We build low-voltage switchboards and need a three-pole draw-out air circuit breaker, with its cradle, for the incoming supply.
Our fitters must be able to isolate, test and exchange it while the busbars stay live.

1. Volume and price: 4,000 a year, for the middle of the market.
2. Duty: 690 V, 50 Hz, 1,600 A continuous. It breaks 50 kA, makes on to 105 kA peak and withstands a 12 kV impulse, to IEC 60947-2.
3. Busbars: poles 115 mm apart, bar centres 129 and 239 mm above the mounting shelf. Each bar is joined flat by three M10 bolts, 25 mm apart.
4. Mounting: four M10 bolts on 325 x 175 mm.
5. Room: at most 520 mm wide, 490 high and 520 deep in any racked position; at most 80 kg in all.
6. Racking: connected, test and disconnected positions, each held positively and lockable with a 7 mm padlock shackle. The board's door stays shut throughout. No more than 25 turns by hand from end to end. The breaker must never part from the bars while closed.
7. Exchange: it comes forward far enough for a hoist to take it. The live openings left behind cover themselves.
8. Closing: contact speed must not depend on the operator. Energy is stored by hand in at most eight strokes of at most 150 N, or electrically from 230 V within 5 s. A closing command that stays on closes it only once.
9. Opening: by hand, by a remote 230 V command or on a fault. It always overrides closing.
10. Protection: adjustable for overload and short circuit, powered by the load current itself.
11. Control wiring: at least eight pairs of wires up to 2.5 mm², which connect themselves and stay connected in test.
12. Life: 10,000 operations without greasing the mechanism.

**Design reasoning**

**What a fault does to the frame**

At 105 kA peak, two poles 115 mm apart push on each other with 2 x 10⁻⁷ x 105,000² / 0.115 = 19 kN per metre. A rear terminal is 90 mm long, which makes 1.7 kN; I design it for 2 kN sideways. The same fault tries to blow the contacts open and to throw the breaker out of its cradle; I estimate 7.7 kN for the second, still to be tested.

**Racking both sides at once**

The travel is 55 mm. The fascia stands 60 mm ahead of the cover's shoulder, so the shoulder never reaches the door's plane.

One screw could push the carriage directly. At 1.75 mm pitch that takes 31 turns, which misses the limit of 25. A coarser lead of 3.06 mm would do it in 18, but moves the breaker just as fast where the clusters resist most.

I let the screw turn a 20 mm cross shaft, whose two 48 mm end levers drive both sides. The screw's block travels 31.5 mm, in 18 turns. In the connected position the levers lie 28° from dead centre, and a turn moves the carriage only about 2 mm. A fault then acts at 48 x sin 28° = 22.5 mm. Half of 7.7 kN at that arm twists the shaft with 55 MPa; upright levers would more than double this.

A toothed lock stops the screw at 0, 14 and 18 turns until a button is pressed. A padlock slide bars that button. A fixed cam in the cradle trips a closed breaker about 5 mm out of connected; the stubs keep their full thickness in the clusters for 6 mm.

**Out to the hoist**

From disconnected, the breaker rolls out another 230 mm on its rails. With 200 mm its stubs would still reach 17 mm behind the shield's front; hoisted straight, it would catch and could fall. The rails need length for this, so their tails pass through slots in the terminal support. These are 10 mm wide, too narrow for a finger, and the tails stay 38 mm from the nearest terminal.

The rollers stand 56 mm apart. If the breaker weighs 40 kg, each rail carries 196 N, 157 mm ahead of its front roller, which bears 196 x 213 / 56 = 745 N. On the way out, the rear roller bends the 9 mm of steel under the rail's slot with up to about 240 MPa; S355 yields at 355.

Left free, the shutter could be pushed up by hand from the live clusters. A padlock through its right ear and the screen behind it holds it down, and must come off before a breaker is racked in.

**Six fingers to a pole**

The force that parts a contact grows with the square of its current. Six fingers sharing the current each see a thirty-sixth of what a single contact would, so I give each about 100 N from two small springs. Their pivot lies near the tips, so that current in the heels and ropes helps to press them on. Whether this holds 17.5 kA a finger, or more if they share unevenly, has to be worked out before the test.

The two middle fingers have tungsten-copper tips and part last, so the silver faces of the other four are spared. The open gap is about 30 mm.

At 1,600 A the current density is highest in the moving ropes: 18 of 25 mm² give 3.6 A/mm². The cluster fingers carry 3.2 at their notches (twelve of 5 x 8.4 mm), and the contact fingers 3.1 beside their pivot holes (six of 8 x 10.8 mm).

**A case that is its own insulation**

A steel frame with separate insulators would need 14 mm of air on both sides of a 3 mm wall, or 31 mm of every 115. Two halves of glass-filled polyester (SMC) need only a 13 mm partition, which leaves cells 102 mm wide. Tongues lap the split, and each of the eight bolts crosses it in a collar and an insulating tube.

The arc climbs into twelve steel plates per pole. Its gas leaves upward through a diffuser, a mesh and slits in the lid, away from the operator.

**Twenty joules in six strokes**

Two nested springs are pressed from about 110 to 800 N over 45 mm: 455 N x 0.045 m = 20 J. One handle stroke works over about 0.16 m, so a single stroke would need 125 N on average before friction, too near the limit. Six strokes of three ratchet teeth, about 54° each, carry the cams past their peak at 310°, and the spring takes them on to the latch at 324°. I estimate a cam torque of 10 N m at most, or about 60 N at the grip, 0.17 m out.

For the motor, three 5:1 gear stages would give only 0.05 x 125 = 6 N m. A fourth, of 5.33:1, brings 33 N m before losses and 15 rpm, so a charge takes 324 / 90 = 3.6 s. A freewheel lets handle and spring run ahead of the gears.

**Letting opening win**

A latch on the pole shaft's crank would hold the full contact load. Closed, each pole's contacts push on its rods with 600 x 123 / 92 = 800 N. The rods act 10 mm from the shaft's axis and the toggle 30 mm, so the toggle carries about 800 N for all three poles, before the opening spring. It rests just past dead centre, and its foot stands on a latched main link. That latch sees only about 800 x 23 / 82 = 225 N. Freeing it collapses the toggle, whatever the closing side does.

A small bar passes the closing command on. It drops out of reach while the breaker is closed or told to open, and cannot rise under a button that is still held.

**Power and signals for the trip unit**

Each lower stub passes through an iron core and an air-cored coil. The core's winding feeds the electronics; the coil measures, because it cannot saturate. A magnet holds the trip actuator's spring back, so tripping needs only a short pulse.

Once the board's store is full, a shunt transistor must take what the windings still feed. Regulating steadily, it would dissipate about 5 W at full current and overheat. So it switches, and short-circuits the rectified windings: their 3 x 0.1 A through 0.1 ohm make 0.01 W, and two diodes in each path 0.3 x 1.4 = 0.4 W.

A chafed sensor lead could leave its pole unprotected. Plastic edging, glued on, covers the trip bracket's edges where the leads pass. The mechanism plates' lower rear corners are cut back, which leaves the leads nearly 4 mm; square corners would leave 1 mm. The bar between these plates, on which the closing springs are seated, comes nearer, to about 2 mm. With 1 mm of slack between ties 58 mm apart, a lead can bow by over 4 mm and touch it; the bar is too thick for such edging, so its lower rear edge needs a glued-on plastic angle, which isn't in the model yet.

Nine plugs slide under fixed leaves in the cradle. In test, 39 mm out, they still touch.

**Making 4,000 a year**

- Case halves, terminal support and lids are compression moulded in SMC; the floors have radii and the walls draft.
- Cover, buttons and control blocks are injection moulded.
- Repeated flat pieces, such as 36 arc plates per breaker, are blanked. Most plates that occur once are laser cut; the mechanism plates' pivots are reamed in one jig.
- Cams, latches and toggle links are hardened C45. Rails and drive plates are S355, because they carry the fault's thrust.
- Main terminals are forged copper, milled and silvered.

**What is bought**

Motor, freewheel, microswitches, counter, rectifier, sintered bushes, dowels, clips, screws, buffers, edging and filter mesh are standard parts.

**Order of assembly**

Tips are brazed, and fingers pinned into their carriers. Terminals, carriers and sensors go into the rear case, and the front case closes it. The mechanism is built between its plates, bolted on and pinned to the rods. Handle, trip unit, charging drive, releases, chutes and cover follow. The cradle is built from its base up. The breaker is set on the rails, and clusters, shutter and control blocks are lined up on it.

**Check against the brief**

1. Price: not costed.
2. Current, breaking, making and impulse: to be tested.
3. Busbars: met; 115 mm pitch, heights 129 and 239, three 11 mm holes at 25.
4. Mounting: met; four 11 mm holes on 325 x 175.
5. Room: met. Width is 468 mm over earth bolt and screw heads, height 441. Depth is 467 when disconnected, the worst position. Mass: to be weighed; the budget is 70 kg.
6. Racking: met; 18 turns, three locked positions, an 8.5 mm shackle hole, door shut. Tripping before the stubs part is to be tested; the 1 mm in hand needs a tolerance sum first.
7. Exchange: met; the breaker comes out 285 mm, and its hanging stubs clear the shield by 13 mm. The shutter drops 26 mm, and 20 would cover the openings; a 7 mm shackle in its 8.5 mm holes lets it rise by 3 at most.
8. Closing: speed set by the springs alone, met; six strokes, met; about 60 N, to be tested; 3.6 s at rated speed, met. Single closing: met by the bar.
9. Opening: button, 230 V coil and trip actuator are drawn; the force of the last two has to be worked out. Override: met by the latched toggle; its time is to be tested.
10. Protection: not shown. Six dials and self-powering sensors are drawn, but the trip board's circuit, with its switching shunt, isn't yet; its trip curves and least supply current must be settled.
11. Control wiring: met; nine pairs, 2.5 mm² clamps.
12. Life: to be tested. The innermost ropes bend on a radius of only about 1.2 times their diameter, and the carriers' pins are held by adhesive alone. Rope strain and bond strength must be calculated first; if they fall short, the ropes need a wider bow and the pins clips.

Two smaller weak spots remain. The main link's reset spring has only about 1.5 times the friction in hand. The dial cover has no catch. Before release, the one needs a stronger spring and the other a catch.

design.py (build123d, millimetres) builds the pieces and their assembly, and ends with product, the parts list, where each made piece names the folder of its shop programs. Its other words: bodies: what moves as one, the first standing still; joins: how the copies of a body hold; joints: a tree, each at 0 in the pose drawn; stops: copies that meet at the end of a range; loops: pins that close a linkage; couples: gears, screws, belts and cables; followers: pushed along until they touch; springs: their two ends; cables: drawn only; order: each copy with the way it comes from, and how far; show: about six seconds of the product at work; stands: false if it is held, hung or bolted down; mounted: what a wall, door or bench holds; beside: lies by the product; yearly: how many are made in a year; spec: the ratings, loads, sizes and flows of such a product; drives: what moves each axis; tools: tool points with their payload; harnesses: wires and cables with their ends, holds and runs, cut to length. Part 1 of 8:

FILE: design.py
"""Three-pole draw-out air circuit breaker in its cradle: connected, open and discharged."""

import math
from collections import namedtuple
from math import acos, asin, atan2, cos, degrees, dist, pi, radians, sin, tan

from build123d import *


# x is across, y runs back from the fascia, z is up. A pair is (y, z) in the mechanism and (x, z) on the front.
SIDES = (-1, 1)
DRAFT = 0.5
FORGE_DRAFT = 3
SHUT_OFF = 3  # draft of a notch where the halves of a mould slide shut on each other
PLAY = 0.2  # end play of what turns or slides
TIGHT = 0.03  # interference of pressed pins, studs and bushes

# Front cover
FASCIA_HALF, FASCIA_LOW, FASCIA_TOP, FASCIA_DEEP = 150, 85, 335, 60  # deeper than the racking travel, so that the door stays shut
COVER_HALF, COVER_BACK, COVER_WALL, COVER_ROOT, FIELD_RISE, PILOT_Y = 179, 110, 3, 1.2, 1.2, 99
CROWN_X, CROWN_Y, CROWN_R = 20, -6, 1320  # crest and radius of the raised field
BUTTON_X, BUTTON_Z, BUTTON_D, BUTTON_TRAVEL = 26.5, 251, 23.5, 5
WELL_D, WELL_SLOPE, BUTTON_SEAT = 31, 25, 5
WINDOW_Z, WINDOW_SIZE, WINDOW_Y, COUNTER_WINDOW = 207, (26, 10), (-3.2, -0.2), (19, 9)
RESET, LOCK_BLANK, COUNTER = (-141, 288), (-69, 291.5), (-69, 174.5)
HANDLE_SLOT, SLOT_WALL, SLOT_MOUTH, SLOT_SILL, SLOT_LINTEL, SLOT_BACK = (51, 76, 88.5, 317.5), 2.8, 9, 104, 310, (26, 45)
SCOOP_AT, SCOOP_D, SCOOP_RISE, SCOOP_SLOPE = (HANDLE_SLOT[1], -9, 286), 29, 26, 24  # the finger scoop's axis runs up and out of the face
TRIP_WINDOW = (-143, -94, 92, 264)
LABEL, BADGE = (89, 146, 90, 150), (98, 142, 264, 278.5)
FIELD_EDGE = [(-76, 340), (-95, 242, 410), (-74, 41, 65), (155, 237)]
COVER_SCREWS = [(-170, 346), (-56, 346), (170, 346), (-170, 88), (170, 88)]
COVER_DATUM, COVER_HOLE, COVER_SLIP = COVER_SCREWS[1], 5.8, 0.8  # the middle screw locates the cover; the others stand in slots that point at it

# Case and poles
POLE_PITCH = 115
POLES = (-POLE_PITCH, 0, POLE_PITCH)
CASE_HALF, CASE_LOW, CASE_TOP = 180, 78, 355
WALL_Y, SPLIT_Y, CASE_BACK = 156, 209, 272
CELL_HALF, CELL_ROOT, LID_Z, LID_T, CLAMP_T, CHUTE_Z = 51, 0.8, 346, 8, 3, 262.4
UPPER_Z, LOWER_Z = 239, 129
STUB_W, BAR_T, STUB_TIP = 60, 15, 307
STUB_NOSE = [(5, BAR_T / 2), (0.3, BAR_T / 2 - 1.3), (0, 0)]  # lead-in: back from the tip, up from the middle
OUTER_LAP, BOLT_HOLE, BOLT_COLLAR, BOLT_TUBE = 170, 7, 9.8, (6, 6.8, 110)  # each bolt crosses the split in a collar, and in an insulating tube that is shrunk on
CASE_BOLTS = [(s * x, z) for x, heights in ((POLE_PITCH / 2, (130, 268)), (OUTER_LAP, (116, 256))) for s in SIDES for z in heights]
TERMINAL_SCREW_X, TERMINAL_SCREW_DROP = 18, 18
CHEEK_T, GRIP_Z, LIFT_SEAT = 3, 281, 17
CHEEK_SCREWS = [(198, 96), (220, 96), (198, 245), (220, 268), (263, 300)]
CARRY_PINS = [(125, 142), (255, 142)]
LID_SCREWS, LID_INSERT, LID_PILOT = (133, 263), (6, 10, 14), 9.3  # the insert's thread, outside and length
LIFT_POINT, LIFT_NUT = (173, 234), (8, 14, 6.5, 10.5)  # over the centre of mass; thread, flats, height and spigot of its weld nut
PANEL_SCREWS = [(s * 40, z) for s in SIDES for z in (83.5, 160)]
RUNNER_SCREWS = [(s * 17, 253.5) for s in SIDES]
FINGER_T = 8
FINGERS = [9 * (k - 2.5) for k in range(6)]
ARCING = (2, 3)  # the middle fingers of a pole make first and break last
# Drawn closed. The pivot lies near the tips, so that a fault current in heels and ropes presses them on harder than it blows them off
HINGE, FINGER_PIVOT, HINGE_BEARING = (SPLIT_Y, 116), (234, 214), 8.3
CARRIER_BORE = 8.1  # its three pins are bonded in with epoxy, and leave the brittle moulding free of stress
HEEL, HEEL_STOP = ((222, 188), (239, 171)), 196
ROPE_D, ROPE_PITCH, ROPE_BOW = 7.5, 7.8, 16.6  # the middle rope's radius round the hinge
FINGER_SPRINGS, SPRING_FLOOR, FINGER_NOTCH, WEB_FACE = (229, 240), 213, 231, 207.5
PAD_FACE, WIPE = 247, 3
ARC_Z, ARC_PAD, ARC_LEAD = 253.5, (19, 11), 3  # the arcing fingers rest so many degrees ahead
# The carrier's shroud runs in a duct of the case, so that the rods' window stays shut; angles are from upright, about the hinge
SHROUD_X, SHROUD_Z, SHROUD_R, SHROUD_REACH, DUCT_RIM, DUCT_GAP = (9.5, 12.5), (200, 203, 231), 124, 20, 18.5, 1
BUFFER_X, BUFFER_Z, BUFFER_D, BUFFER_Y = 32, 196, 16, (171, 183)
CHUTE_Y, CHUTE_HALF, CHUTE_LONG, CHUTE_TOP = 210, 45, 97.6, 327
# The case roofs the live runner over, and the lid plugs the cell: runner, mesh and lid screws are 18 or more apart, for 12 kV
ROOF_Y, ROOF_HALF, LID_PLUG_Z, MESH_SIZE, MESH_Y = 254, 44, 336, (92, 78), 204
OUTLET, ARC_TOP = (-50, 50, CHUTE_Y - CHUTE_LONG / 2, ROOF_Y - PLAY), CHUTE_TOP - 3
ARC_HORN, *ARC_PLATES = [CHUTE_Y + 7 * k for k in range(-6, 7)]
ARC_TABS, ARC_LEG, RUNNER_Y, RUNNER_WALL = (294, 316), 268, 256.8, 259
BAFFLE_X, BAFFLE_W, BAFFLE_H, BAFFLE_T, BAFFLE_LONG = 28, 20, 12, 2, 88
TONGUE, BOLT_SEAT = 4, CASE_BACK - 4
UPPER_HEAD, LOWER_HEAD = (PAD_FACE + 3, CASE_BACK - 8, UPPER_Z - 26, 260), (223, 240, 87.5, LOWER_Z + BAR_T / 2)  # front, back, low, top
SENSOR_Y, SENSOR_FLOOR, CORE_Y, COIL_Y, LEAD_EXIT = 246, 247.5, (252.5, 258.5), (263.5, 269.5), (38, 94)
CORE_HALF, YOKE_Z, BARREL, WINDING_HALF, WINDING_BUILD, BOBBIN_END = 43, (97, 107), (8.4, 12.4), 36, 3.2, 37.3
YOKE_MIDDLE = (sum(CORE_Y) / 2, sum(YOKE_Z) / 2)

# Mechanism
PLATE_IN, PLATE_T, PLATE_TOP = 40, 4, 280
PLATE_OUT = PLATE_IN + PLATE_T
POLE_SHAFT, CAMSHAFT, LEVER_AXLE, LATCH_AXLE = (132, 238), (88, 152), (24, 190), (108, 252)
OPEN_SHAFT, CLOSE_SHAFT, FLAG_STUD = (32, 238), (60, 264), (46, 207)
SPRING_Z, SPRING_SEAT, SPRING_STEP, SPRING_ROLLER_D, SPRING_PEG = 108, 134, 2, 14, (55, 219)
SPRING_HEAD_T, SPRING_STEP_D = 5, 25.2
SEAT_SCREWS = [(SPRING_SEAT + 8, SPRING_Z + s * 9) for s in SIDES]
SPACERS = [(28, 274), (92, 274)]
CRANK_R, CRANK_OPEN, ARM_R, ARM_LEAD, ROD_LEN, LUG_R = 30, -115, 38, 37, 35, 97
MAIN_R, MAIN_ARM, MAIN_SWING, MAIN_X, LINK_BUSH = 54, 82, 17.5, 9, (20, 22)
LOWER_LINK, UPPER_LINK, PUSH_AT, LINK_HALF, SLEEVE_D = 68, 57.5, 45, 9, 28
ROLLER, ROLLER_D, LEVER_X, CAM_X, CAM_T = (80, 186), 24, 16, 24.6, 6
CAM_PEAK, CHARGED, CAM_TIP, LEVER_PEAK, LEVER_CHARGED = 310, 324, 328, 32.2, 31
# The closing stroke ends on the cam spacers, which float on polyurethane: 7 J press them in 1.4, and cams and push pin are clear by more
STOP_D, STOP_BUSH, STOP_SADDLE, CAM_RELIEF, RELIEF_END, PUSH_GAP = 37, (20, 32, 10), (42, 104), 2.2, 60, 1
LATCH_LIFT, RELEASE_TURN, CONTACT_FLAG_X, SPRING_FLAG_X = 8, 20, -36.8, 29.2
FLAG_TAIL_R, FLAG_TAIL_AT, FLAG_TAIL_X = 23.2, -45.6, (21, 24)  # the spring flag's tail, beside the right cam
NOSE_R, NOSE_AT, JAW_SPAN = 17, -57, (203, 213.5)  # the opening lever's nose, and the latch's jaw that it rides on
BAR_HEAD, BAR_FOOT, BAR_TAIL, KICKER_REACH, KICKER_ARM_AT = (51.5, 57.5), OPEN_SHAFT[1] - 1.5, 264.5, 19, 50  # of the closing bar
BELL_X, BELL_TOE, BELL_HEEL = (BUTTON_X - 14.2, BUTTON_X - 4.2, BUTTON_X + 3), (BAR_HEAD[0] - 1, 251.3), (45, 253.3)  # of the closing crank
TEETH, TOOTH_ROOT, TOOTH_TIP, FIRST_TOOTH = 20, 28, 32, 126
THREE_TEETH, OVERTRAVEL, PAWL_LIFT = 3 * 360 / TEETH, 3, 3  # each pawl passes its tooth by the overtravel
STROKE, PAWL_REST = THREE_TEETH + 2 * OVERTRAVEL, FIRST_TOOTH - 3 * OVERTRAVEL
RATCHET_X, RATCHET_BORE, HANDLE_X, TRACK_PLAY = 47.3, (16, 13.05), (53.5, 75), 0.5
RELEASES, RELEASE_Y = (-68, -BUTTON_X, BUTTON_X), 46  # trip actuator, shunt coil, closing coil
RELEASE_SCREWS, ACTUATOR_SCREWS = [(-7, -7), (7, 7)], [(-8, -8), (8, 8)]
RELEASE_FEET = [(x + u, RELEASE_Y + v) for x, screws in zip(RELEASES, (ACTUATOR_SCREWS, RELEASE_SCREWS, RELEASE_SCREWS)) for u, v in screws]
COIL_PLATE_SCREWS = [(0, SPACERS[0][0]), (-22, SPACERS[1][0]), (22, SPACERS[1][0])]
RETURN_X, RETURN_R, OPENING_SPRING_X, HANDLE_SPRING_X = (-77, -74), 13, -53.5, 80.5
FEELER_X, FEELER_STUD, FEELER_FOOT, FEELER_R, FEELER_SLOT = 2 - PLATE_IN, (22, 100), (112, 76.5), 5, (94, 122)  # the racking interlock
HOOK_EYE, NECK, NECK_BACK = 2, 0.7, 2  # hole for a spring's hook; a bought pin's neck, in diameters, and from its end
PEG_NECKS, CRANK_NECK, AXLE_NECK, ANCHOR_NECK, STOP_NECK = (6.4, 3.2), 8.4, 6, 3.3, 6
GEARBOX_X, GEARBOX_T, COUPLING = 86, 3, 12
CAMSHAFT_FLATS = [(17, -CAM_X, -31), (17, CAM_X, 31), (13, RATCHET_X, HANDLE_X[0]), (9, GEARBOX_X, GEARBOX_X + COUPLING + 1)]  # across, from, to
SWITCH_X, SWITCH_AT, SWITCH_T, SWITCH_CAM_R = 164.2, (103.25, 231.7), 10.3, 18
SWITCH_HOLES = [(SWITCH_AT[0] - s * 5.15, SWITCH_AT[1] + s * 11.1) for s in SIDES]
SWITCH_BRACKET_SCREWS = [(153, 182), (153, 198)]
COUNTER_SCREWS, COUNTER_FEET, COUNTER_LOW = [(20, 154), (32, 154)], [(COUNTER[0] + s * 9, 26) for s in SIDES], COUNTER[1] - 11
TRIP_X, BOARD_Y, TRIP_BACK, TRIP_BOARD = -118.5, 14, 48, (-24.5, 24.5, 94, 278)
TRIP_FOOT_SCREWS, TRIP_BRACKET_SCREWS = [(-153, 108), (-153, 165)], [(TRIP_X, 135), (TRIP_X, 165)]
BOARD_SCREWS, TRIP_LID_SCREWS, SEAL_SCREW = [(-133, 108), (TRIP_X, 188), (TRIP_X, 252)], [(-128, 294), (-100, 294)], (-103, 113)
DIALS = [(TRIP_X + 13 * k, z) for z in (146, 131) for k in (-1, 0, 1)]
TEST_SOCKETS = [(TRIP_X + 15 * k, 96.5) for k in (-1, 0, 1)]
DIAL_HINGE, DIAL_PANE = (3.2, 157.5), 2.7
SENSOR_SOCKETS, SIGNAL_SOCKET, SOCKET_WELL = [(TRIP_X + 11.5 * k, 209) for k in (-1, 0, 1)], (TRIP_X, 231), (TRIP_X, 220)
RESET_SHAFT, RESET_LUGS, RESET_LEAN, RESET_ROD_END, RESET_CLIP_Y, RESET_TRAVEL = (60, 274.5), (-134, -95), 12, 60.9, 38, 7
RELEASE_Z, LEAD_HOLE_Z, PLUNGER_FOOT, PLUNGER_SOCKET = PLATE_TOP + 2, 28, 14 + BUTTON_TRAVEL, 10
PLUNGER_D, WINDING_BORE, WINDING_SPAN, FLANGE_ROOT = 16, 18.6, (9.5, 32.5), 0.6
ARMATURE_D, ARMATURE_TRAVEL, POLE_FACE, MAGNET_Z, MAGNET_T, ARMATURE_SEATS = 12, 6, 26, 36, 2, (9, 31)

# Charging drive: four spur stages bring the motor's 10,000 rpm down to 15
GEARS_FROM, GEARS_TO, MOTOR_FACE = GEARBOX_X + GEARBOX_T, 143, 125.5
JOURNALS = (GEARS_FROM + 3 + PLAY, GEARS_TO - 3 - PLAY)  # shoulders between the bushes' flanges
PINION_TEETH, GEAR_SHIFT, BACKLASH, PRESSURE_ANGLE = 12, 0.3, 0.06, 20
STAGES = [(0.8, 60), (1, 60), (1, 60), (1.25, 64)]  # module, and the wheel's teeth
WHEEL_X, WHEEL_W, WHEEL_BORE, FIRST_BORE, WEB_SUNK = (129, 134.3, 128, 107), 5, 9, 5.1, 1
CLUTCH_BORE, CLUTCH_RACE, CLUTCH_D, CLUTCH_W, HUB_D, HUB_PROUD = 20, 33, 47, 14, 58, 6  # freewheel CSK 20 PP, and the output wheel's hub
SLEEVE_KEY, WHEEL_KEY, KEY_BITE, KEY_PLAY = (6, 4), (3, 3), 1.5, 0.1  # DIN 6885: width and height; how far each stands in the freewheel
GROOVE_PLAY = 0.1  # of the circlips, DIN 471 and DIN 472
MOTOR_AXLE, SECOND_AXLE = (36, 220), (38, 156)
GEAR_PILLARS, MOTOR_PILLARS = [(14, 99), (137, 110), (130, 178), (75, 199)], [(61, 199), (52, 250), (14, 246)]
MOTOR_HOLES = [(MOTOR_AXLE[0] + s * 14.5, MOTOR_AXLE[1]) for s in SIDES]
MOTOR_SCREWS = [(154, 134), (154, 163)]
LIMIT_AT, LIMIT_CAM_R, LIMIT_PIN_X, ROLLER_LEVER = (96, 191.5), 25, 101.5, ((11, 9.2), (-3, 12.6))  # the lever's hinge and roller on its switch
LIMIT_HOLES = [(LIMIT_AT[0] + s * 11.1, LIMIT_AT[1] + s * 5.15) for s in SIDES]
LIMIT_HINGE, LIMIT_ROLLER = [(LIMIT_AT[0] + u, LIMIT_AT[1] - v) for u, v in ROLLER_LEVER]

# Wiring
TRUNK_Y, TRUNK_TIES = 76, (-70, -30, 20, 80, 120)
BRACKET_TIES = [(90, 116), (90, 160)]
WALL_MOUNTS, LID_MOUNTS = [(x, 92) for x in (118, 70, 0, -58, -100)], [(TRIP_X, 252), (-98, 246), (-98, 187)]
RELEASE_BOARD, RELEASE_BOARD_Z = (-62, 42, 86, 138), PLATE_TOP + 12
STANDOFFS = [(x, y) for x in (-57, 37) for y in (104, 133)]
BOND, BOND_X, STRAP_Y, STRAP_W, STRAP_T = (130, 183.5), -172, 114, 15, 3  # the earth strap, from the mechanism to the left cheek
SHELF_BOND, DRIVE_BOND = (107, 61), (34, 264)
RECTIFIER, RECTIFIER_TABS, TAB_TOP, RESISTOR, RESISTOR_LUG = (66, 96), [(-9, 0), (9, 0), (0, -9), (0, 9)], 21, (66, 126), 17
RESISTOR_SCREWS = [(RESISTOR[0] + s * 7.2, RESISTOR[1] + s * 8.2) for s in SIDES]
LUG_T, LOCK_WASHER_T = 0.8, 0.7

# Control contacts
WAY = 12
PLUGS = [-148 + WAY * k for k in (0, 1, 2, 3, 6, 22, 23, 24, 25)]
BLOCKS = PLUGS + [-148 + WAY * k for k in (16, 17, 18, 19, 20, 21, 26)]
BLANK_X, LEAF_X, PLUG_SCREW_Z, BLOCK_BACK, BLOCK_SCREW_Z = 190.6, 3, 331, 112, 383
PLUG_FRONT = FASCIA_DEEP + COVER_WALL + 0.8
TAB_W, TAB_Y, TAB_EAR, PLUG_LOW, PLUG_FLOOR = 2.8, PLUG_FRONT + 3, 0.3, 346, 348.5
LEAF_W, LEAF_T, BLOCK_HALF, BLOCK_ROOM, BLOCK_LOW, BLOCK_TOE = 2.6, 0.8, (WAY - PLAY) / 2, 4.7, 360, 52
# The live leaves lie still, at the bottom of grooves that no finger enters; the breaker's strips spring up into these, and follow by 2.3
LEAF_RUN, LEAF_HOOK_Z, RIB_LOW, GROOVE_W = (55.6, 107.5), 365.6, 356.4, 4
STRIP_SEAT, STRIP_KNEE, STRIP_CREST, STRIP_TIP, CREST_W = (71, 350.5), 91, (102, 359.6), (108, 355), 2  # in test the crest is 5 from the leaf's bend
CHAMBERS = [(88.5 + 5.75 * k, 405.2 + 11.2 * k) for k in range(3)]  # where a leaf turns forward into its wire clamp
CIRCUITS, ENTRY_END = CHAMBERS[::2], 15.1

# Cradle
CRADLE_HALF, SHEET, CRADLE_FRONT, CRADLE_BACK, CRADLE_TOP = 220.5, 3, 55, 366, 441
INNER = CRADLE_HALF - SHEET
FIXING_HOLES = [(s * 162.5, y) for s in SIDES for y in (110, 285)]  # 325 x 175 for M10
BASE_SCREWS = [(90, 18), (215, 18), (310, 18)]
SUPPORT_SCREWS = [(338, z) for z in (50, 230, 335)]
BLOCK_RAIL_SCREWS = [(128, 374), (128, 392)]
SHIELD_Y, SHIELD_LOW, SHIELD_BACK, SHIELD_SCREW = 35, 362.5, 46, (210.5, 390)  # behind its flange the wires have room to turn
GUIDE_BOLTS, STOP_SCREW = [(69, 176), (69, 330)], (70, 203)
INTERLOCK_SCREWS = [(71, 276), (71, 265)]
EARTH_STUD, EARTH_SCREWS, EARTH_LEAF_W, EARTH_LEAF_T = (290, 42), [(294, 283), (311, 283)], 18, 2.5
BEAM_SPACER, BEAM_SCREWS = (50, 37), [(-166, 39), (166, 46), (166, 27)]
APRON_Y, RACK_Z, RELEASE_X, PADLOCK_X, CRANK_X = 25, 37, -24.5, -62, 125
CROSS_SHAFT, CROSS_D, END_R, END_T, RACK_TRAVEL, RACK_PITCH = (185, 52), 20, 48, 8, 55, 1.75
END_REST = 28  # connected, the end levers lie near dead centre: a short circuit's blow of up to 7.7 kN twists the cross shaft with 55 MPa
POSITION_TURNS = (0, 14, 18)  # of the crank: connected, test (39 out), disconnected
TRUNNION, LOCK_PIVOT, POINTER_PIVOT, POINTER_SWING = (70, RACK_Z), (38, 18.5), (120, 18), 7.6
LOCK_PRESS, LOCK_LIFT, LOCK_HALF, LOCK_WEB, LOCK_WHEEL, LOCK_TOOTH = 3.5, 10.5, 25.7, (54.5, 15.5), (48, 56), 6
RACK_SOCKET, RACK_THREAD, RACK_NUT_THREAD, CRANK_KEY = (6, 16), (59, 118), (141.4, 152), 6
THRUST_POST, THRUST_T, THRUST_SCREWS = (122.7, 136.7), 20, [(0, 130), (0, 215)]
PADLOCK_TRAVEL, PADLOCK_PIN = 14, (64, 43)
CRANK_KNUCKLE, CRANK_SHOULDER, FORK_GAP, FORK_TONGUE = 88, 165, 5, 4
FORK_FLOOR, TONGUE_ROOT = CRANK_KNUCKLE + 6.05, CRANK_KNUCKLE - 8
SUPPORT_BOLTS, STOP_BOLTS = [(s * 9, 48) for s in SIDES], [(-55, 80), (-55, 148)]
RAIL_X, RAIL_T, RAIL_Z, RAIL_TRAVEL, DRIVE_X = 191, 4, 108, 230, 200
RAIL_STUDS, CARRIAGE_STUDS, TIE_BAR = [(100, RAIL_Z), (156, RAIL_Z)], [(100, 82), (250, 82)], (268, 66)
RAIL_ROLLER_D, CARRIAGE_NECKS = 18, ((12.4, 6.2), (13.4, 4.2))  # collar and neck: the right wall locates the carriage, and on the left it floats
RAIL_LATCH, RAIL_CATCH, LATCH_PEG, RAIL_PEG, LATCH_X, RAIL_LATCH_LIFT = (75, 124), (97, 126), (105, 145), (80, 100), 195.6, 19
KEEPER_Z, KEEPER_BOLTS = 149, [(112, 180), (240, 180)]
SHUTTER_PIVOT, SHUTTER_CREST, SHUTTER_SWING = (150, 170), 233, 11.2
SHUTTER_Y, SHUTTER_TAB_Z, SHUTTER_PEG, SHUTTER_LEVER_X, SHUTTER_SPRING_X = 282, 186, (283.25, 112), 207, 214
SHUTTER_EYE, RAIL_SPRING_X = (SHUTTER_PEG[0], SHUTTER_TAB_Z + 3), 209.6
SHUTTER_LOCK, SHUTTER_DROP = (190, 204), 26  # its padlock's hole meets that of the screen when the shutter is down
SCREEN_Y, CELL_Y, SUPPORT_Y = 285, 288, 360
SCREEN_SCREWS = [(s * 170, z) for s in SIDES for z in (110, 258)]
SHUTTER_GUIDES = [(s * POLE_PITCH / 2, z) for s in SIDES for z in (135, 230)]
PAD_W, PAD_END, CAGE_Y = 76, 406, 314
PAD_TAIL = [(PAD_END - 0.4, BAR_T / 2), (PAD_END, 0)]
REAR_FLANGE = (SUPPORT_Y - 10, SUPPORT_Y, -25, 25)
CLUSTERS = [(x, z) for x in POLES for z in (UPPER_Z, LOWER_Z)]
CLUSTER_FINGERS = [9.5 * (k - 2.5) for k in range(6)]
CAGE_SCREW_X, PAD_SCREWS = 15, [(0, -17), (0, 17)]


def polar(centre, radius, angle):
    return centre[0] + radius * cos(radians(angle)), centre[1] + radius * sin(radians(angle))


def heading(a, b):
    return degrees(atan2(b[1] - a[1], b[0] - a[0]))


def swung(point, centre, angle):
    return polar(centre, dist(centre, point), heading(centre, point) + angle)


def knuckle(a, reach_a, b, reach_b, side=1):
    """Where two links from a and b meet."""
    span = dist(a, b)
    return polar(a, reach_a, heading(a, b) + side * degrees(acos((reach_a**2 + span**2 - reach_b**2) / (2 * reach_a * span))))


# The linkage as it stands, and closed
CRANK_PIN = polar(POLE_SHAFT, CRANK_R, CRANK_OPEN)
ARM_PIN = polar(POLE_SHAFT, ARM_R, CRANK_OPEN + ARM_LEAD)
LUG_PIN = knuckle(HINGE, LUG_R, ARM_PIN, ROD_LEN, -1)
MAIN_PIN = polar(CAMSHAFT, MAIN_R, 180 + MAIN_SWING)
LATCH_ROLLER = polar(CAMSHAFT, MAIN_ARM, 90 + MAIN_SWING)
KNEE = knuckle(MAIN_PIN, LOWER_LINK, CRANK_PIN, UPPER_LINK)
PUSH_PIN = polar(MAIN_PIN, PUSH_AT, heading(MAIN_PIN, KNEE))
TOGGLE_SHUT = degrees(asin((SLEEVE_D / 2 + LINK_HALF) / MAIN_R))
MAIN_PIN_SET = polar(CAMSHAFT, MAIN_R, 180)
KNEE_SHUT = polar(MAIN_PIN_SET, LOWER_LINK, TOGGLE_SHUT)
POLE_SWING = heading(POLE_SHAFT, knuckle(POLE_SHAFT, CRANK_R, KNEE_SHUT, UPPER_LINK)) - CRANK_OPEN
KNEE_SET = knuckle(MAIN_PIN_SET, LOWER_LINK, CRANK_PIN, UPPER_LINK)
# Shut, the toggle lies past dead centre
TOGGLE_SWING, TOGGLE_SET = (heading(MAIN_PIN_SET, knee) - heading(MAIN_PIN, KNEE) + MAIN_SWING for knee in (KNEE_SHUT, KNEE_SET))
LUG_SHUT = knuckle(HINGE, LUG_R, swung(ARM_PIN, POLE_SHAFT, POLE_SWING), ROD_LEN, -1)
CARRIER_SWING = heading(HINGE, LUG_PIN) - heading(HINGE, LUG_SHUT)
SPRING_PIN = polar(LEVER_AXLE, 87, -91)
SPRING_HEAD = SPRING_PIN[0] + SPRING_ROLLER_D / 2 + SPRING_HEAD_T
RESET_PEG, POLE_FLAG_PIN, CAM_FLAG_PIN = (37, 191), polar(POLE_SHAFT, 24, 180), polar(CAMSHAFT, 46, 166)
CAM_PIN = polar(CAMSHAFT, 38, 152)
RESET_EYE = (52, 154)
CLOSING_LATCH_PEG, CLOSING_LATCH_EYE = (62, 240), (64, 252)
DRIVE_PAWL, HOLDING_PAWL = polar(CAMSHAFT, 42, 88), polar(CAMSHAFT, 42, 242)
DRIVE_PAWL_EYE, DRIVE_PAWL_PEG = polar(CAMSHAFT, 54, 88), polar(CAMSHAFT, 58, 120)
HOLDING_PAWL_EYE, HOLDING_PAWL_PEG = polar(CAMSHAFT, 54, 242), polar(CAMSHAFT, 58, 210)
HANDLE_STOP, HANDLE_PEG = polar(CAMSHAFT, 38, -60), polar(CAMSHAFT, 24, 5)
# Until the latch has reset the opening shaft stays turned, and its kicker pin keeps the closing bar down
JAW_R = dist(LATCH_AXLE, polar(OPEN_SHAFT, NOSE_R, NOSE_AT - RELEASE_TURN))
KICKER_TIP = swung((OPEN_SHAFT[0] + KICKER_REACH, BAR_FOOT), OPEN_SHAFT, -RELEASE_TURN)
BAR_DROP = heading(KICKER_TIP, LATCH_AXLE) - degrees(asin((LATCH_AXLE[1] - BAR_FOOT) / dist(KICKER_TIP, LATCH_AXLE)))
BAR_EYE, BAR_PULL = (82, 241), 109
BAR_HOOK = swung(BAR_EYE, LATCH_AXLE, BAR_DROP)
BAR_PEG = polar(BAR_HOOK, dist(DRIVE_PAWL_EYE, DRIVE_PAWL_PEG), BAR_PULL)
# The axles of the charging drive, from the motor on
SPANS = [module * (teeth + PINION_TEETH) / 2 for module, teeth in STAGES]
FIRST_AXLE, THIRD_AXLE = knuckle(MOTOR_AXLE, SPANS[0], SECOND_AXLE, SPANS[1], -1), knuckle(SECOND_AXLE, SPANS[2], CAMSHAFT, SPANS[3], -1)
AXLES = (MOTOR_AXLE, FIRST_AXLE, SECOND_AXLE, THIRD_AXLE, CAMSHAFT)

# The racking drive, connected
BLOCK_TRAVEL = POSITION_TURNS[-1] * RACK_PITCH
RACK_SWING = degrees(acos(cos(radians(END_REST)) - RACK_TRAVEL / END_R)) - END_REST
CENTRE_R = BLOCK_TRAVEL / 2 / sin(radians(RACK_SWING / 2))
END_PIN, CENTRE_PIN = polar(CROSS_SHAFT, END_R, END_REST), polar(CROSS_SHAFT, CENTRE_R, 270 - RACK_SWING / 2)
POINTER_SLOT_END = swung((TRUNNION[0] + BLOCK_TRAVEL, RACK_Z), POINTER_PIVOT, -POINTER_SWING)


# ---------------------------------------------------------------- sketches and features

CUT, KEEP = Mode.SUBTRACT, Mode.INTERSECT
ORIGIN = (0, 0)


def outline(*corners):
    """A polygon; a third number rounds that corner."""
    runs = []
    for before, corner, after in zip(corners[-1:] + corners[:-1], corners, corners[1:] + corners[:1]):
        point, radius = corner[:2], corner[2] if len(corner) > 2 else 0
        turn = (heading(point, after) - heading(before, point) + 180) % 360 - 180
        back = radius * tan(radians(abs(turn) / 2))
        runs.append((polar(point, back, heading(point, before)), polar(point, back, heading(point, after)), -radius if turn > 0 else radius))
    with BuildSketch(mode=Mode.PRIVATE) as sketch:
        with BuildLine():
            for (start, end, radius), following in zip(runs, runs[1:] + runs[:1]):
                if radius:
                    RadiusArc(start, end, radius)
                if dist(end, following[0]) > 1e-6:
                    Line(end, following[0])
        make_face()
    return sketch.sketch


def wrap(*circles):
    """The outline round circles (centre, radius), taken anticlockwise."""
    pairs = list(zip(circles, circles[1:] + circles[:1]))
    normals = [heading(a, b) - degrees(acos((ra - rb) / dist(a, b))) for (a, ra), (b, rb) in pairs]
    with BuildSketch(mode=Mode.PRIVATE) as sketch:
        with BuildLine():
            for ((a, ra), (b, rb)), normal, following in zip(pairs, normals, normals[1:] + normals[:1]):
                Line(polar(a, ra, normal), polar(b, rb, normal))
                ThreePointArc(polar(b, rb, normal), polar(b, rb, normal + (following - normal) % 360 / 2), polar(b, rb, following))
        make_face()
    return sketch.sketch


def slot(a, b, width):
    return wrap((a, width / 2), (b, width / 2))


def rect(u0, u1, v0, v1, radius=0):
    return outline((u0, v0, radius), (u1, v0, radius), (u1, v1, radius), (u0, v1, radius))


def pads(width, height, *centres, radius=0):
    return [rect(u - width / 2, u + width / 2, v - height / 2, v + height / 2, radius) for u, v in centres or [ORIGIN]]


def discs(diameter, *centres):
    with BuildSketch(mode=Mode.PRIVATE) as sketch:
        with Locations(*centres or [ORIGIN]):
            Circle(diameter / 2)
    return sketch.sketch


def hexagons(flats, *centres, turn=0):
    with BuildSketch(mode=Mode.PRIVATE) as sketch:
        with Locations(*centres or [ORIGIN]):
            RegularPolygon(flats / 2, 6, major_radius=False, rotation=turn)
    return sketch.sketch


def flatted(diameter, flats, centre=ORIGIN):
    """A round with two flats, to carry torque."""
    with BuildSketch(mode=Mode.PRIVATE) as sketch:
        with Locations(centre):
            Circle(diameter / 2)
            Rectangle(flats, diameter + 2, mode=KEEP)
    return sketch.sketch


def sector(centre, inner, outer, start, end):
    with BuildSketch(mode=Mode.PRIVATE) as sketch:
        with BuildLine():
            for radius in (inner, outer):
                CenterArc(centre, radius, start, end - start)
            for angle in (start, end):
                Line(polar(centre, inner, angle), polar(centre, outer, angle))
        make_face()
    return sketch.sketch


def tip_circle(module, teeth):
    """Pinions are shifted outward, and wheels as far inward."""
    return module * (teeth + 2 + 2 * GEAR_SHIFT * (1 if teeth == PINION_TEETH else -1))


def gear(module, teeth):
    """Involute teeth with round roots; the first stands on x."""
    pitch, tip, slope = module * teeth / 2, tip_circle(module, teeth) / 2, radians(PRESSURE_ANGLE)
    thickness = pi * module / 2 + 2 * (tip - module - pitch) * tan(slope) - BACKLASH

    def flank(side, turn):
        rolls = {radius: acos(min(1, pitch * cos(slope) / radius)) for radius in (tip - 2.1 * module, tip - module, tip)}
        return [polar(ORIGIN, radius, turn + side * degrees(thickness / 2 / pitch + tan(slope) - slope - tan(roll) + roll))
                for radius, roll in rolls.items()]

    edges = []
    for turn, following in [(360 * k / teeth, 360 * (k + 1) / teeth) for k in range(teeth)]:
        rising, falling = flank(-1, turn), flank(1, turn)
        land = rising[-1], polar(ORIGIN, tip, turn), falling[-1]
        root = falling[0], polar(ORIGIN, tip - 2.25 * module, (turn + following) / 2), flank(-1, following)[0]
        edges += [Edge.make_three_point_arc(*points) for points in (rising, land, falling[::-1], root)]
    with BuildSketch(mode=Mode.PRIVATE) as sketch:
        make_face(edges)
    return sketch.sketch


def folded(thickness, radius, *points):
    """The section of a sheet bent along this middle line, with one inner radius."""
    ways = [heading(a, b) for a, b in zip(points, points[1:])]
    left, right = [], []
    for point, before, after in zip(points, ways[:1] + ways, ways + ways[-1:]):
        turn = (after - before + 180) % 360 - 180
        reach = thickness / 2 / cos(radians(turn / 2))
        for side, edge in ((1, left), (-1, right)):
            edge.append((*polar(point, reach, before + turn / 2 + side * 90), radius + thickness * (turn * side < 0) if abs(turn) > 1e-6 else 0))
    return outline(*right, *left[::-1])


def mirrored(*half):
    """The corners of a symmetric outline from those of its right half, bottom to top."""
    return *half, *[(-u, *rest) for u, *rest in half[::-1]]


def prism(plane, sketches, start, end, mode, draft, rounded):
    base = plane.offset(start)
    way = plane.z_dir * (1 if end > start else -1)
    faces = [base * face for sketch in (sketches if isinstance(sketches, list) else [sketches]) for face in sketch.faces()]
    if not draft and not rounded:
        return extrude(faces, abs(end - start), way, mode=mode)
    blocks = [extrude(face, abs(end - start), way, mode=Mode.PRIVATE).solid() for face in faces]
    if draft:
        blocks = [block.draft([wall for wall in block.faces() if abs(wall.normal_at().dot(way)) < 0.5], Plane(base.origin, z_dir=way), draft)
                  for block in blocks]
    if rounded:
        blocks = [block.fillet(rounded, block.faces().sort_by(Axis(base.origin, way))[-1].edges()) for block in blocks]
    return add(blocks, mode=mode)


def along_x(sketch, start, end, mode=Mode.ADD, draft=0, rounded=0):
    """Extrudes a (y, z) sketch; with draft it narrows toward the end, with a negative one it widens. The end's edges may be rounded."""
    prism(Plane.YZ, sketch, start, end, mode, draft, rounded)


def along_y(sketch, start, end, mode=Mode.ADD, draft=0, rounded=0):
    """Extrudes an (x, z) sketch."""
    prism(Plane.XZ, sketch, -start, -end, mode, draft, rounded)


def along_z(sketch, start, end, mode=Mode.ADD, draft=0, rounded=0):
    """Extrudes an (x, y) sketch."""
    prism(Plane.XY, sketch, start, end, mode, draft, rounded)


def turned(*corners, mode=Mode.ADD):
    """Revolves a (radius, z) outline about z."""
    revolve(Plane.XZ * outline(*corners).face(), Axis.Z, mode=mode)


def root_fillets(moulding, y, radius):
    """Rounds the roots of the ribs and bosses that stand on its face at y."""
    face = moulding.faces().filter_by(Plane.XZ).filter_by_position(Axis.Y, y - 0.01, y + 0.01).sort_by(SortBy.AREA)[-1]
    fillet([edge for wire in face.inner_wires() for edge in wire.edges()], radius)


def floor_fillets(moulding, axis, level, radius):
    """Rounds all corners of a floor that is walled in all round."""
    fillet([edge for face in moulding.faces().filter_by(axis).filter_by_position(axis, level - 0.01, level + 0.01) for edge in face.edges()], radius)


def inside_fillets(moulding, y, radius):
    """Rounds the inside corners that lie at y."""
    fillet(moulding.edges().filter_by_position(Axis.Y, y - 0.01, y + 0.01).filter_by(Edge.is_interior), radius)


def stepped(start, *steps, lead=0.4):
    """A shaft along z from (diameter, end) steps, with a lead-in at both ends."""
    corners, z = [], start
    for diameter, end in steps:
        corners += [(diameter / 2, z), (diameter / 2, end)]
        z = end
    first, last = corners[0][0], corners[-1][0]
    turned((0, start), (first - lead, start), (first, start + lead), *corners[1:-1], (last, z - lead), (last - lead, z), (0, z))


def countersinks(size, places, through):
    """Seats for ISO 10642 heads."""
    with Locations(*places):
        CounterSinkHole(0.55 * size, 1.12 * size, through, 90)


def drillings(d, depth, places):
    """Blind holes that end in the drill's point."""
    with BuildPart(mode=Mode.PRIVATE) as drill:
        turned((0, -depth - 0.3 * d), (d / 2, -depth), (d / 2, 0), (0, 0))
    with Locations(*places):
        add(drill.part, mode=CUT)


def forged_edges(width, z):
    """Trims a bar to its width, with draft from the flash line at z."""
    narrow = width / 2 - 45 * tan(radians(FORGE_DRAFT))
    along_y(outline(*mirrored((narrow, z - 45), (width / 2, z), (narrow, z + 45))), 0, 500, KEEP)


def handed(side):
    """Pieces are drawn for the right side; the left one is its mirror image."""
    if side < 0:
        mirror(about=Plane.YZ, mode=Mode.REPLACE)


def on_x(x, point, way=1, spin=0):
    """A place with its z along x, at a (y, z) point."""
    return Location(Plane((x, *point), (0, *polar(ORIGIN, 1, spin)), (way, 0, 0)))


def on_y(y, point, way=1, spin=0):
    """A place with its z along y, at an (x, z) point."""
    return Location(Plane((point[0], y, point[1]), (cos(radians(spin)), 0, sin(radians(spin))), (0, way, 0)))


def on_z(z, point, way=1):
    return Location(Plane((*point, z), (1, 0, 0), (0, 0, way)))


def toward(x, a, b, skip=0):
    """A place at a, or so far on, with its z toward b."""
    return Location(Plane((x, *polar(a, skip, heading(a, b))), (1, 0, 0), (0, *polar(ORIGIN, 1, heading(a, b)))))


def hinged(x, centre, angle):
    return Pos(x, *centre) * Rot(angle, 0, 0) * Pos(0, -centre[0], -centre[1])


def layer(side, inner, thickness):
    """Where a flat piece lies that stands so far from the middle."""
    return Pos(inner if side > 0 else -inner - thickness, 0, 0)


# ---------------------------------------------------------------- standard parts and families of pieces

CLIPS = {4: (3.2, 7, 0.6), 6: (5, 11, 0.7), 8: (7, 14, 0.9), 10: (8, 16, 1), 12: (10, 20, 1.2)}  # DIN 6799 by shaft: groove, outside, thickness
CLINCH = {3: (4.2, 6.3, 1.5), 4: (5.4, 7.9, 2), 5: (6.4, 8.7, 2), 6: (8.7, 11, 4)}  # self-clinching nuts by thread: hole, body, height
PAN_HEADS = {2.9: (5.5, 2.4), 3: (5.6, 2.4), 4: (8, 3.1), 4.2: (8, 3.5), 4.8: (9.1, 4), 5: (9.5, 3.7), 6.3: (12, 5.2)}


def head_rim(head, high, crown, rounded):
    """The upper edge of a screw's head; on the small ones it is a bevel"""
    return [(head / 2, high, crown)] if rounded else [(head / 2, high - 0.7 * crown), (head / 2 - 0.7 * crown, high)]


def make_pan_screw(d, length):
    """ISO 7045, or a thread-forming screw where the size isn't a whole number."""
    head, high = PAN_HEADS[d]
    tip, point = (0.38 * d, 0.12 * d) if d == int(d) else (0.1 * d, 0.8 * d)
    with BuildPart() as screw:
        turned((0, -length), (tip, -length), (d / 2, point - length), (d / 2, 0), (head / 2, 0), *head_rim(head, high, high / 2, d >= 5), (0, high))
        along_z(pads(0.5 * head, 0.12 * head) + pads(0.12 * head, 0.5 * head), high, 0.4 * high, CUT)
    return screw.part


def make_socket_screw(d, length, head, high, key, crown):
    with BuildPart() as screw:
        turned((0, -length), (0.4 * d, -length), (d / 2, 0.1 * d - length), (d / 2, 0), (head / 2, 0), *head_rim(head, high, crown, crown > 1),
               (0, high))
        along_z(hexagons(key), high, 0.42 * high, CUT)
    return screw.part


def make_countersunk_screw(d, length):
    with BuildPart() as screw:
        turned((0, -length), (0.4 * d, -length), (d / 2, 0.1 * d - length), (d / 2, -0.62 * d), (1.12 * d, 0), (0, 0))
        along_z(hexagons({3: 2, 4: 2.5, 5: 3, 6: 4}[d]), 0, -0.44 * d, CUT)
    return screw.part


def make_hex_bolt(d, length, flats, high):
    with BuildPart() as bolt:
        stepped(-length, (d, 1), lead=0.6)
        along_z(hexagons(flats), 0, high)
    return bolt.part


def make_clinch_stud(d, length):
    with BuildPart() as stud:
        turned((0, 0), (d / 2, 0), (d / 2, length - 0.12 * d), (0.38 * d, length), (0, length))
    return stud.part


def make_clinch_nut(d):
    hole, body, high = CLINCH[d]
    with BuildPart() as nut:
        turned((d / 2, -0.9), (hole / 2, -0.9), (hole / 2, 0), (body / 2, 0), (body / 2, high), (d / 2, high))
    return nut.part


def clinch_holes(d, *centres):
    return discs(CLINCH[d][0], *centres)


def make_nut(d, flats, high, collar=0):
    with BuildPart() as nut:
        along_z(hexagons(flats), 0, high)
        if collar:
            along_z(discs(0.9 * flats), high, high + collar)
        along_z(discs(d), 0, high + collar, CUT)
    return nut.part


def make_ring(bore, outside, length, start=0):
    """Washers, sleeves, rollers and inserts."""
    with BuildPart() as ring:
        along_z(discs(outside), start, start + length)
        along_z(discs(bore), start, start + length, CUT)
    return ring.part


def make_bush(bore, outside, length, flange):
    with BuildPart() as bush:
        turned((bore / 2, 3 - length), (outside / 2, 3 - length), (outside / 2, 0), (flange / 2, 0), (flange / 2, 3), (bore / 2, 3))
    return bush.part


def make_dowel(d, length):
    with BuildPart() as dowel:
        stepped(0, (d, length), lead=0.3)
    return dowel.part


def make_necked_pin(d, length):
    """A grooved pin with a neck for a spring's hook, DIN 1469."""
    with BuildPart() as pin:
        stepped(0, (d, length), lead=0.3)
        necks(NECK * d, 1.2, length - NECK_BACK)
    return pin.part


def make_tie_mount():
    with BuildPart() as mount:
        along_z(pads(12.5, 12.5, radius=1), 0, 1)
        along_z(pads(7, 7), 1, 3.4)
        along_y(rect(-1.6, 1.6, 1, 2.4), -4, 4, CUT)
    return mount.part


def make_edge_strip():
    """Drawn about the edge of the sheet that it grips."""
    with BuildPart() as strip:
        along_y(rect(-1.8, 1.8, -0.8, 4), -14, 14)
        along_y(rect(-1, 1, 0, 4), -14, 14, CUT)
    return strip.part


def make_clip(shaft):
    groove, outside, thickness = CLIPS[shaft]
    with BuildPart() as clip:
        along_z(discs(outside), 0, thickness)
        along_z([discs(groove), rect(0, outside, -0.42 * groove, 0.42 * groove)], 0, thickness, CUT)
    return clip.part


EXTERNAL_CIRCLIP_T = 1.2  # ring thickness
EXTERNAL_CIRCLIP_LUG = 4  # height of the lugs, across the ring
EXTERNAL_CIRCLIP_B = 2.6  # ring's width opposite the gap
EXTERNAL_CIRCLIP_HOLE = 2  # plier holes
EXTERNAL_CIRCLIP_WIDE = 4  # width of a lug, along the ring
EXTERNAL_CIRCLIP_GROOVE = 19  # groove diameter
EXTERNAL_CIRCLIP_GAP = 3.6  # gap between the lugs, fitted


def make_external_circlip_ring():
    inner = EXTERNAL_CIRCLIP_GROOVE / 2  # it sits on the groove's floor
    across = EXTERNAL_CIRCLIP_GAP / 2 + EXTERNAL_CIRCLIP_WIDE / 2  # from the middle to a plier hole
    with BuildPart() as ring:
        with BuildSketch() as flat:
            with Locations((0, 0.2 * EXTERNAL_CIRCLIP_B)):
                Circle(inner + 0.8 * EXTERNAL_CIRCLIP_B)  # off centre: the ring thins towards its lugs
            with Locations((-across, -0.6 * inner), (across, -0.6 * inner)):
                Rectangle(EXTERNAL_CIRCLIP_WIDE, inner + EXTERNAL_CIRCLIP_LUG, align=(Align.CENTER, Align.MAX))
            Circle(inner + EXTERNAL_CIRCLIP_LUG, mode=Mode.INTERSECT)
            Circle(inner, mode=Mode.SUBTRACT)
            Rectangle(EXTERNAL_CIRCLIP_GAP, inner + 2 * EXTERNAL_CIRCLIP_LUG, align=(Align.CENTER, Align.MAX), mode=Mode.SUBTRACT)
            fillet(flat.vertices(), 0.15 * EXTERNAL_CIRCLIP_B)
            down = math.sqrt((inner + EXTERNAL_CIRCLIP_LUG - EXTERNAL_CIRCLIP_HOLE) ** 2 - across**2)
            with Locations((-across, -down), (across, -down)):
                Circle(EXTERNAL_CIRCLIP_HOLE / 2, mode=Mode.SUBTRACT)  # for the pliers
        extrude(amount=EXTERNAL_CIRCLIP_T)
    return ring.part


INTERNAL_CIRCLIP_T = 1.75  # ring thickness
INTERNAL_CIRCLIP_LUG = 6.4  # height of the lugs, across the ring
INTERNAL_CIRCLIP_B = 4.4  # ring's width opposite the gap
INTERNAL_CIRCLIP_HOLE = 2.5  # plier holes
INTERNAL_CIRCLIP_GROOVE = 49.5  # groove diameter
INTERNAL_CIRCLIP_GAP = 7.3  # gap between the lugs, fitted


def make_internal_circlip_ring():
    outer = INTERNAL_CIRCLIP_GROOVE / 2  # it presses on the groove's floor
    reach, across = outer - INTERNAL_CIRCLIP_LUG + INTERNAL_CIRCLIP_HOLE, INTERNAL_CIRCLIP_GAP / 2 + INTERNAL_CIRCLIP_HOLE  # a plier hole from the middle of the ring, and of the gap
    turn = math.asin(across / reach)
    with BuildPart() as ring:
        with BuildSketch() as flat:
            Circle(outer + INTERNAL_CIRCLIP_B)
            with Locations((0, -0.2 * INTERNAL_CIRCLIP_B)):
                Circle(outer - 0.8 * INTERNAL_CIRCLIP_B, mode=Mode.SUBTRACT)  # off centre: the ring thins towards its lugs
            with Locations(Location((0, 0, 0), (0, 0, math.degrees(turn)))):
                with Locations((-INTERNAL_CIRCLIP_GAP / 4, -outer)):
                    Rectangle(2 * INTERNAL_CIRCLIP_HOLE + INTERNAL_CIRCLIP_GAP / 2, 2 * INTERNAL_CIRCLIP_LUG)
            mirror(about=Plane.YZ)
            Circle(outer, mode=Mode.INTERSECT)
            Rectangle(INTERNAL_CIRCLIP_GAP, 2 * outer, align=(Align.CENTER, Align.MAX), mode=Mode.SUBTRACT)
            fillet(flat.vertices(), 0.2 * INTERNAL_CIRCLIP_B)
            with Locations(*[(side * across, -reach * math.cos(turn)) for side in (-1, 1)]):
                Circle(INTERNAL_CIRCLIP_HOLE / 2, mode=Mode.SUBTRACT)  # for the pliers
        extrude(amount=INTERNAL_CIRCLIP_T)
    return ring.part


def key_section(key, seat, play=0):
    """A key on x in the freewheel's bore or rim; with play, its keyway."""
    wide, high = key
    if seat == CLUTCH_BORE:
        return rect(seat / 2 + KEY_BITE - high, seat / 2 + KEY_BITE + play, -wide / 2, wide / 2)
    return rect(seat / 2 - KEY_BITE, seat / 2 - KEY_BITE + high + play, -wide / 2, wide / 2)


def make_key(key, seat):
    with BuildPart() as bar:
        along_z(key_section(key, seat), 0, CLUTCH_W)
        chamfer(bar.edges().filter_by(Axis.Z), 0.2)
    return bar.part


def make_freewheel_ring(bore, outside):
    with BuildPart() as ring:
        along_z(discs(outside), 0, CLUTCH_W)
        along_z([discs(bore), key_section(SLEEVE_KEY, CLUTCH_BORE, KEY_PLAY), key_section(WHEEL_KEY, CLUTCH_D)], 0, CLUTCH_W, CUT)
    return ring.part


def clipped_end(shaft, at):
    """The steps of a running seat that ends in a clip groove."""
    groove, _, thickness = CLIPS[shaft]
    return (shaft - 0.05, at), (groove, at + thickness + 0.05), (shaft - 0.05, at + thickness + 0.15 * shaft + 0.5)


def make_pin(d, grip):
    """A headed pin for one clip; z = 0 is the middle of the grip."""
    with BuildPart() as pin:
        stepped(-grip / 2 - 2, (d + 4, -grip / 2), *clipped_end(d, grip / 2), lead=0.3)
    return pin.part


def make_stud(d, spigot, seat, collar, neck):
    """A pivot with a spigot in its plate, a collar and a clip; z = 0 is the plate's face."""
    with BuildPart() as stud:
        stepped(-seat, (spigot, 0), (1.5 * d, collar), *clipped_end(d, collar + neck), lead=0.3)
    return stud.part


def make_anchor_pin():
    """Takes a spring's hook in its neck."""
    with BuildPart() as pin:
        stepped(-3, (3 + 2 * TIGHT, 0), (4, 7.5), (6.5, 8.8), lead=0.3)
        necks(ANCHOR_NECK, 1.9, 3)
    return pin.part


def make_flat(thickness, shape, *holes):
    """A flat piece that stands across x, from x = 0."""
    with BuildPart() as plate:
        along_x(shape, 0, thickness)
        along_x(list(holes), 0, thickness, CUT)
    return plate.part

# ---------------------------------------------------------------- cradle

def make_cradle_side(side):
    with BuildPart() as plate:
        along_x(outline((30, 0), (CRADLE_BACK, 0), (CRADLE_BACK, 360, 6), (185, 360, 10), (145, 401, 10), (43, 401), (43, 364),
                        (CRADLE_FRONT, 360, 3), (CRADLE_FRONT, 137, 3), (72, 126, 5), (72, 55, 8), (30, 40, 5)), INNER, CRADLE_HALF)
        along_z(folded(SHEET, 3, (INNER + 1.5, 50), (INNER + 1.5, SHIELD_Y + 3), (198, SHIELD_Y + 3)), 364, 401)  # tab for the shield
        along_y(clinch_holes(5, SHIELD_SCREW), SHIELD_Y, 42, CUT)
        accessory_holes = [(71, 254), (71, 232), (71, 210), (82, 265), (82, 243), (82, 221), (128, 263), (140, 120)]
        along_x([outline((118, 191, 4), (260, 191, 10), (260, 243, 10), (168, 243, 10)),  # hand hold
                 *pads(14, 9, (144, 309), (131, 165), radius=1), discs(4.5, *accessory_holes, *INTERLOCK_SCREWS),
                 discs(6.6, *BASE_SCREWS, *SUPPORT_SCREWS, *GUIDE_BOLTS, *KEEPER_BOLTS, *EARTH_SCREWS, BEAM_SPACER), discs(5.5, *BLOCK_RAIL_SCREWS),
                 discs(22 - TIGHT, CROSS_SHAFT), discs(10, *CARRIAGE_STUDS), discs(8, SHUTTER_PIVOT), discs(3, SHUTTER_PEG),
                 discs(10.5, EARTH_STUD), discs(22, (215, 335))], INNER, CRADLE_HALF, CUT)  # the last takes a lifting hook
        handed(side)
    return plate.part


def make_base():
    with BuildPart() as base:
        along_y(folded(SHEET, 3, (1.5 - INNER, 30), (1.5 - INNER, 1.5), (INNER - 1.5, 1.5), (INNER - 1.5, 30)), 76, 322)
        along_x(folded(SHEET, 3, (APRON_Y + 1.5, 53), (APRON_Y + 1.5, 1.5), (80, 1.5)), -178, 178)
        along_z([discs(11, *FIXING_HOLES), discs(5, *SUPPORT_BOLTS, *STOP_BOLTS)], 0, SHEET, CUT)
        along_z(pads(70, 90, (-95, 215), (95, 215), radius=8), 0, SHEET, CUT)  # vents
        countersinks(4, [on_z(0, p, -1) for p in THRUST_SCREWS], SHEET)
        along_x(clinch_holes(6, *BASE_SCREWS), -INNER, INNER, CUT)
        along_y([discs(18 - TIGHT, (0, RACK_Z)), clinch_holes(5, *BEAM_SCREWS), discs(6.3, (RELEASE_X, RACK_Z)), discs(12.4, (CRANK_X, RACK_Z)),
                 rect(21.5, 26.5, 22, 56, 1), *pads(4.6, 20.6, (PADLOCK_X, RACK_Z))], APRON_Y, APRON_Y + SHEET, CUT)
    return base.part


def make_screw_support():
    """Straddles the racking screw, and carries position lock and pointer."""
    with BuildPart() as support:
        along_y(folded(SHEET, 3, (-27.5, 53), (-27.5, 4.5), (27.5, 4.5), (27.5, 53)), 31, 63)
        along_z([discs(5.5, *SUPPORT_BOLTS), discs(6.6, (0, LOCK_WEB[0]))], 0, 7, CUT)
        along_x(discs(6 - TIGHT, LOCK_PIVOT), -30, 30, CUT)
        along_x([rect(25, 41, 32, 60, 2), slot((PADLOCK_PIN[0] - PADLOCK_TRAVEL + 0.1, PADLOCK_PIN[1]), (70, PADLOCK_PIN[1]), 4.2)], -30, -25, CUT)
        along_x(outline((62, 12), (POINTER_PIVOT[0] + 7, 12, 4), (POINTER_PIVOT[0] + 7, 25, 4), (62, 31)), 26, 26 + SHEET)
        along_x(discs(5, POINTER_PIVOT), 25, 30, CUT)
    return support.part


def make_thrust_block():
    """Closes the racking force between the screw's end and the middle of the cross shaft."""
    (front, back), (y, z) = THRUST_POST, CROSS_SHAFT
    with BuildPart() as block:
        along_x(outline((front, SHEET), (back, SHEET), (back, 48.5, 1), (165.5, 48.5, 3), (172, 33, 14), (193, 33, 14), (201, 40, 3),
                        (208, 38, 4), (208, SHEET), (222, SHEET), (222, 44, 6), (204, 58, 3), (y, 58), (y, 67), (front, 67, 6)), -THRUST_T / 2, THRUST_T / 2)
        along_x(slot(CROSS_SHAFT, (y, z + 20), CROSS_D + 0.6), -THRUST_T / 2, THRUST_T / 2, CUT)
        along_y(discs(14 - TIGHT, (0, RACK_Z)), front, back, CUT)
        along_z(discs(4, *THRUST_SCREWS), SHEET, SHEET + 13, CUT)
    return block.part


def make_interlock_cam():
    """Lifts the breaker's interlock lever all the way between connected and test."""
    crest, front, back = FEELER_FOOT[1], 80.8, 104.2
    with BuildPart() as angle:
        along_y(folded(4, 4, (-66, SHEET + 2), (FEELER_X, SHEET + 2), (FEELER_X, crest)), 70, 158)
        along_x(outline((70, 0), (158, 0), (158, crest + back - 158, 4), (back, crest, 2), (front, crest, 2), (70, crest - front + 70, 4)), -70, 0, KEEP)
        along_z(discs(5.5, *STOP_BOLTS), 0, 8, CUT)
    return angle.part
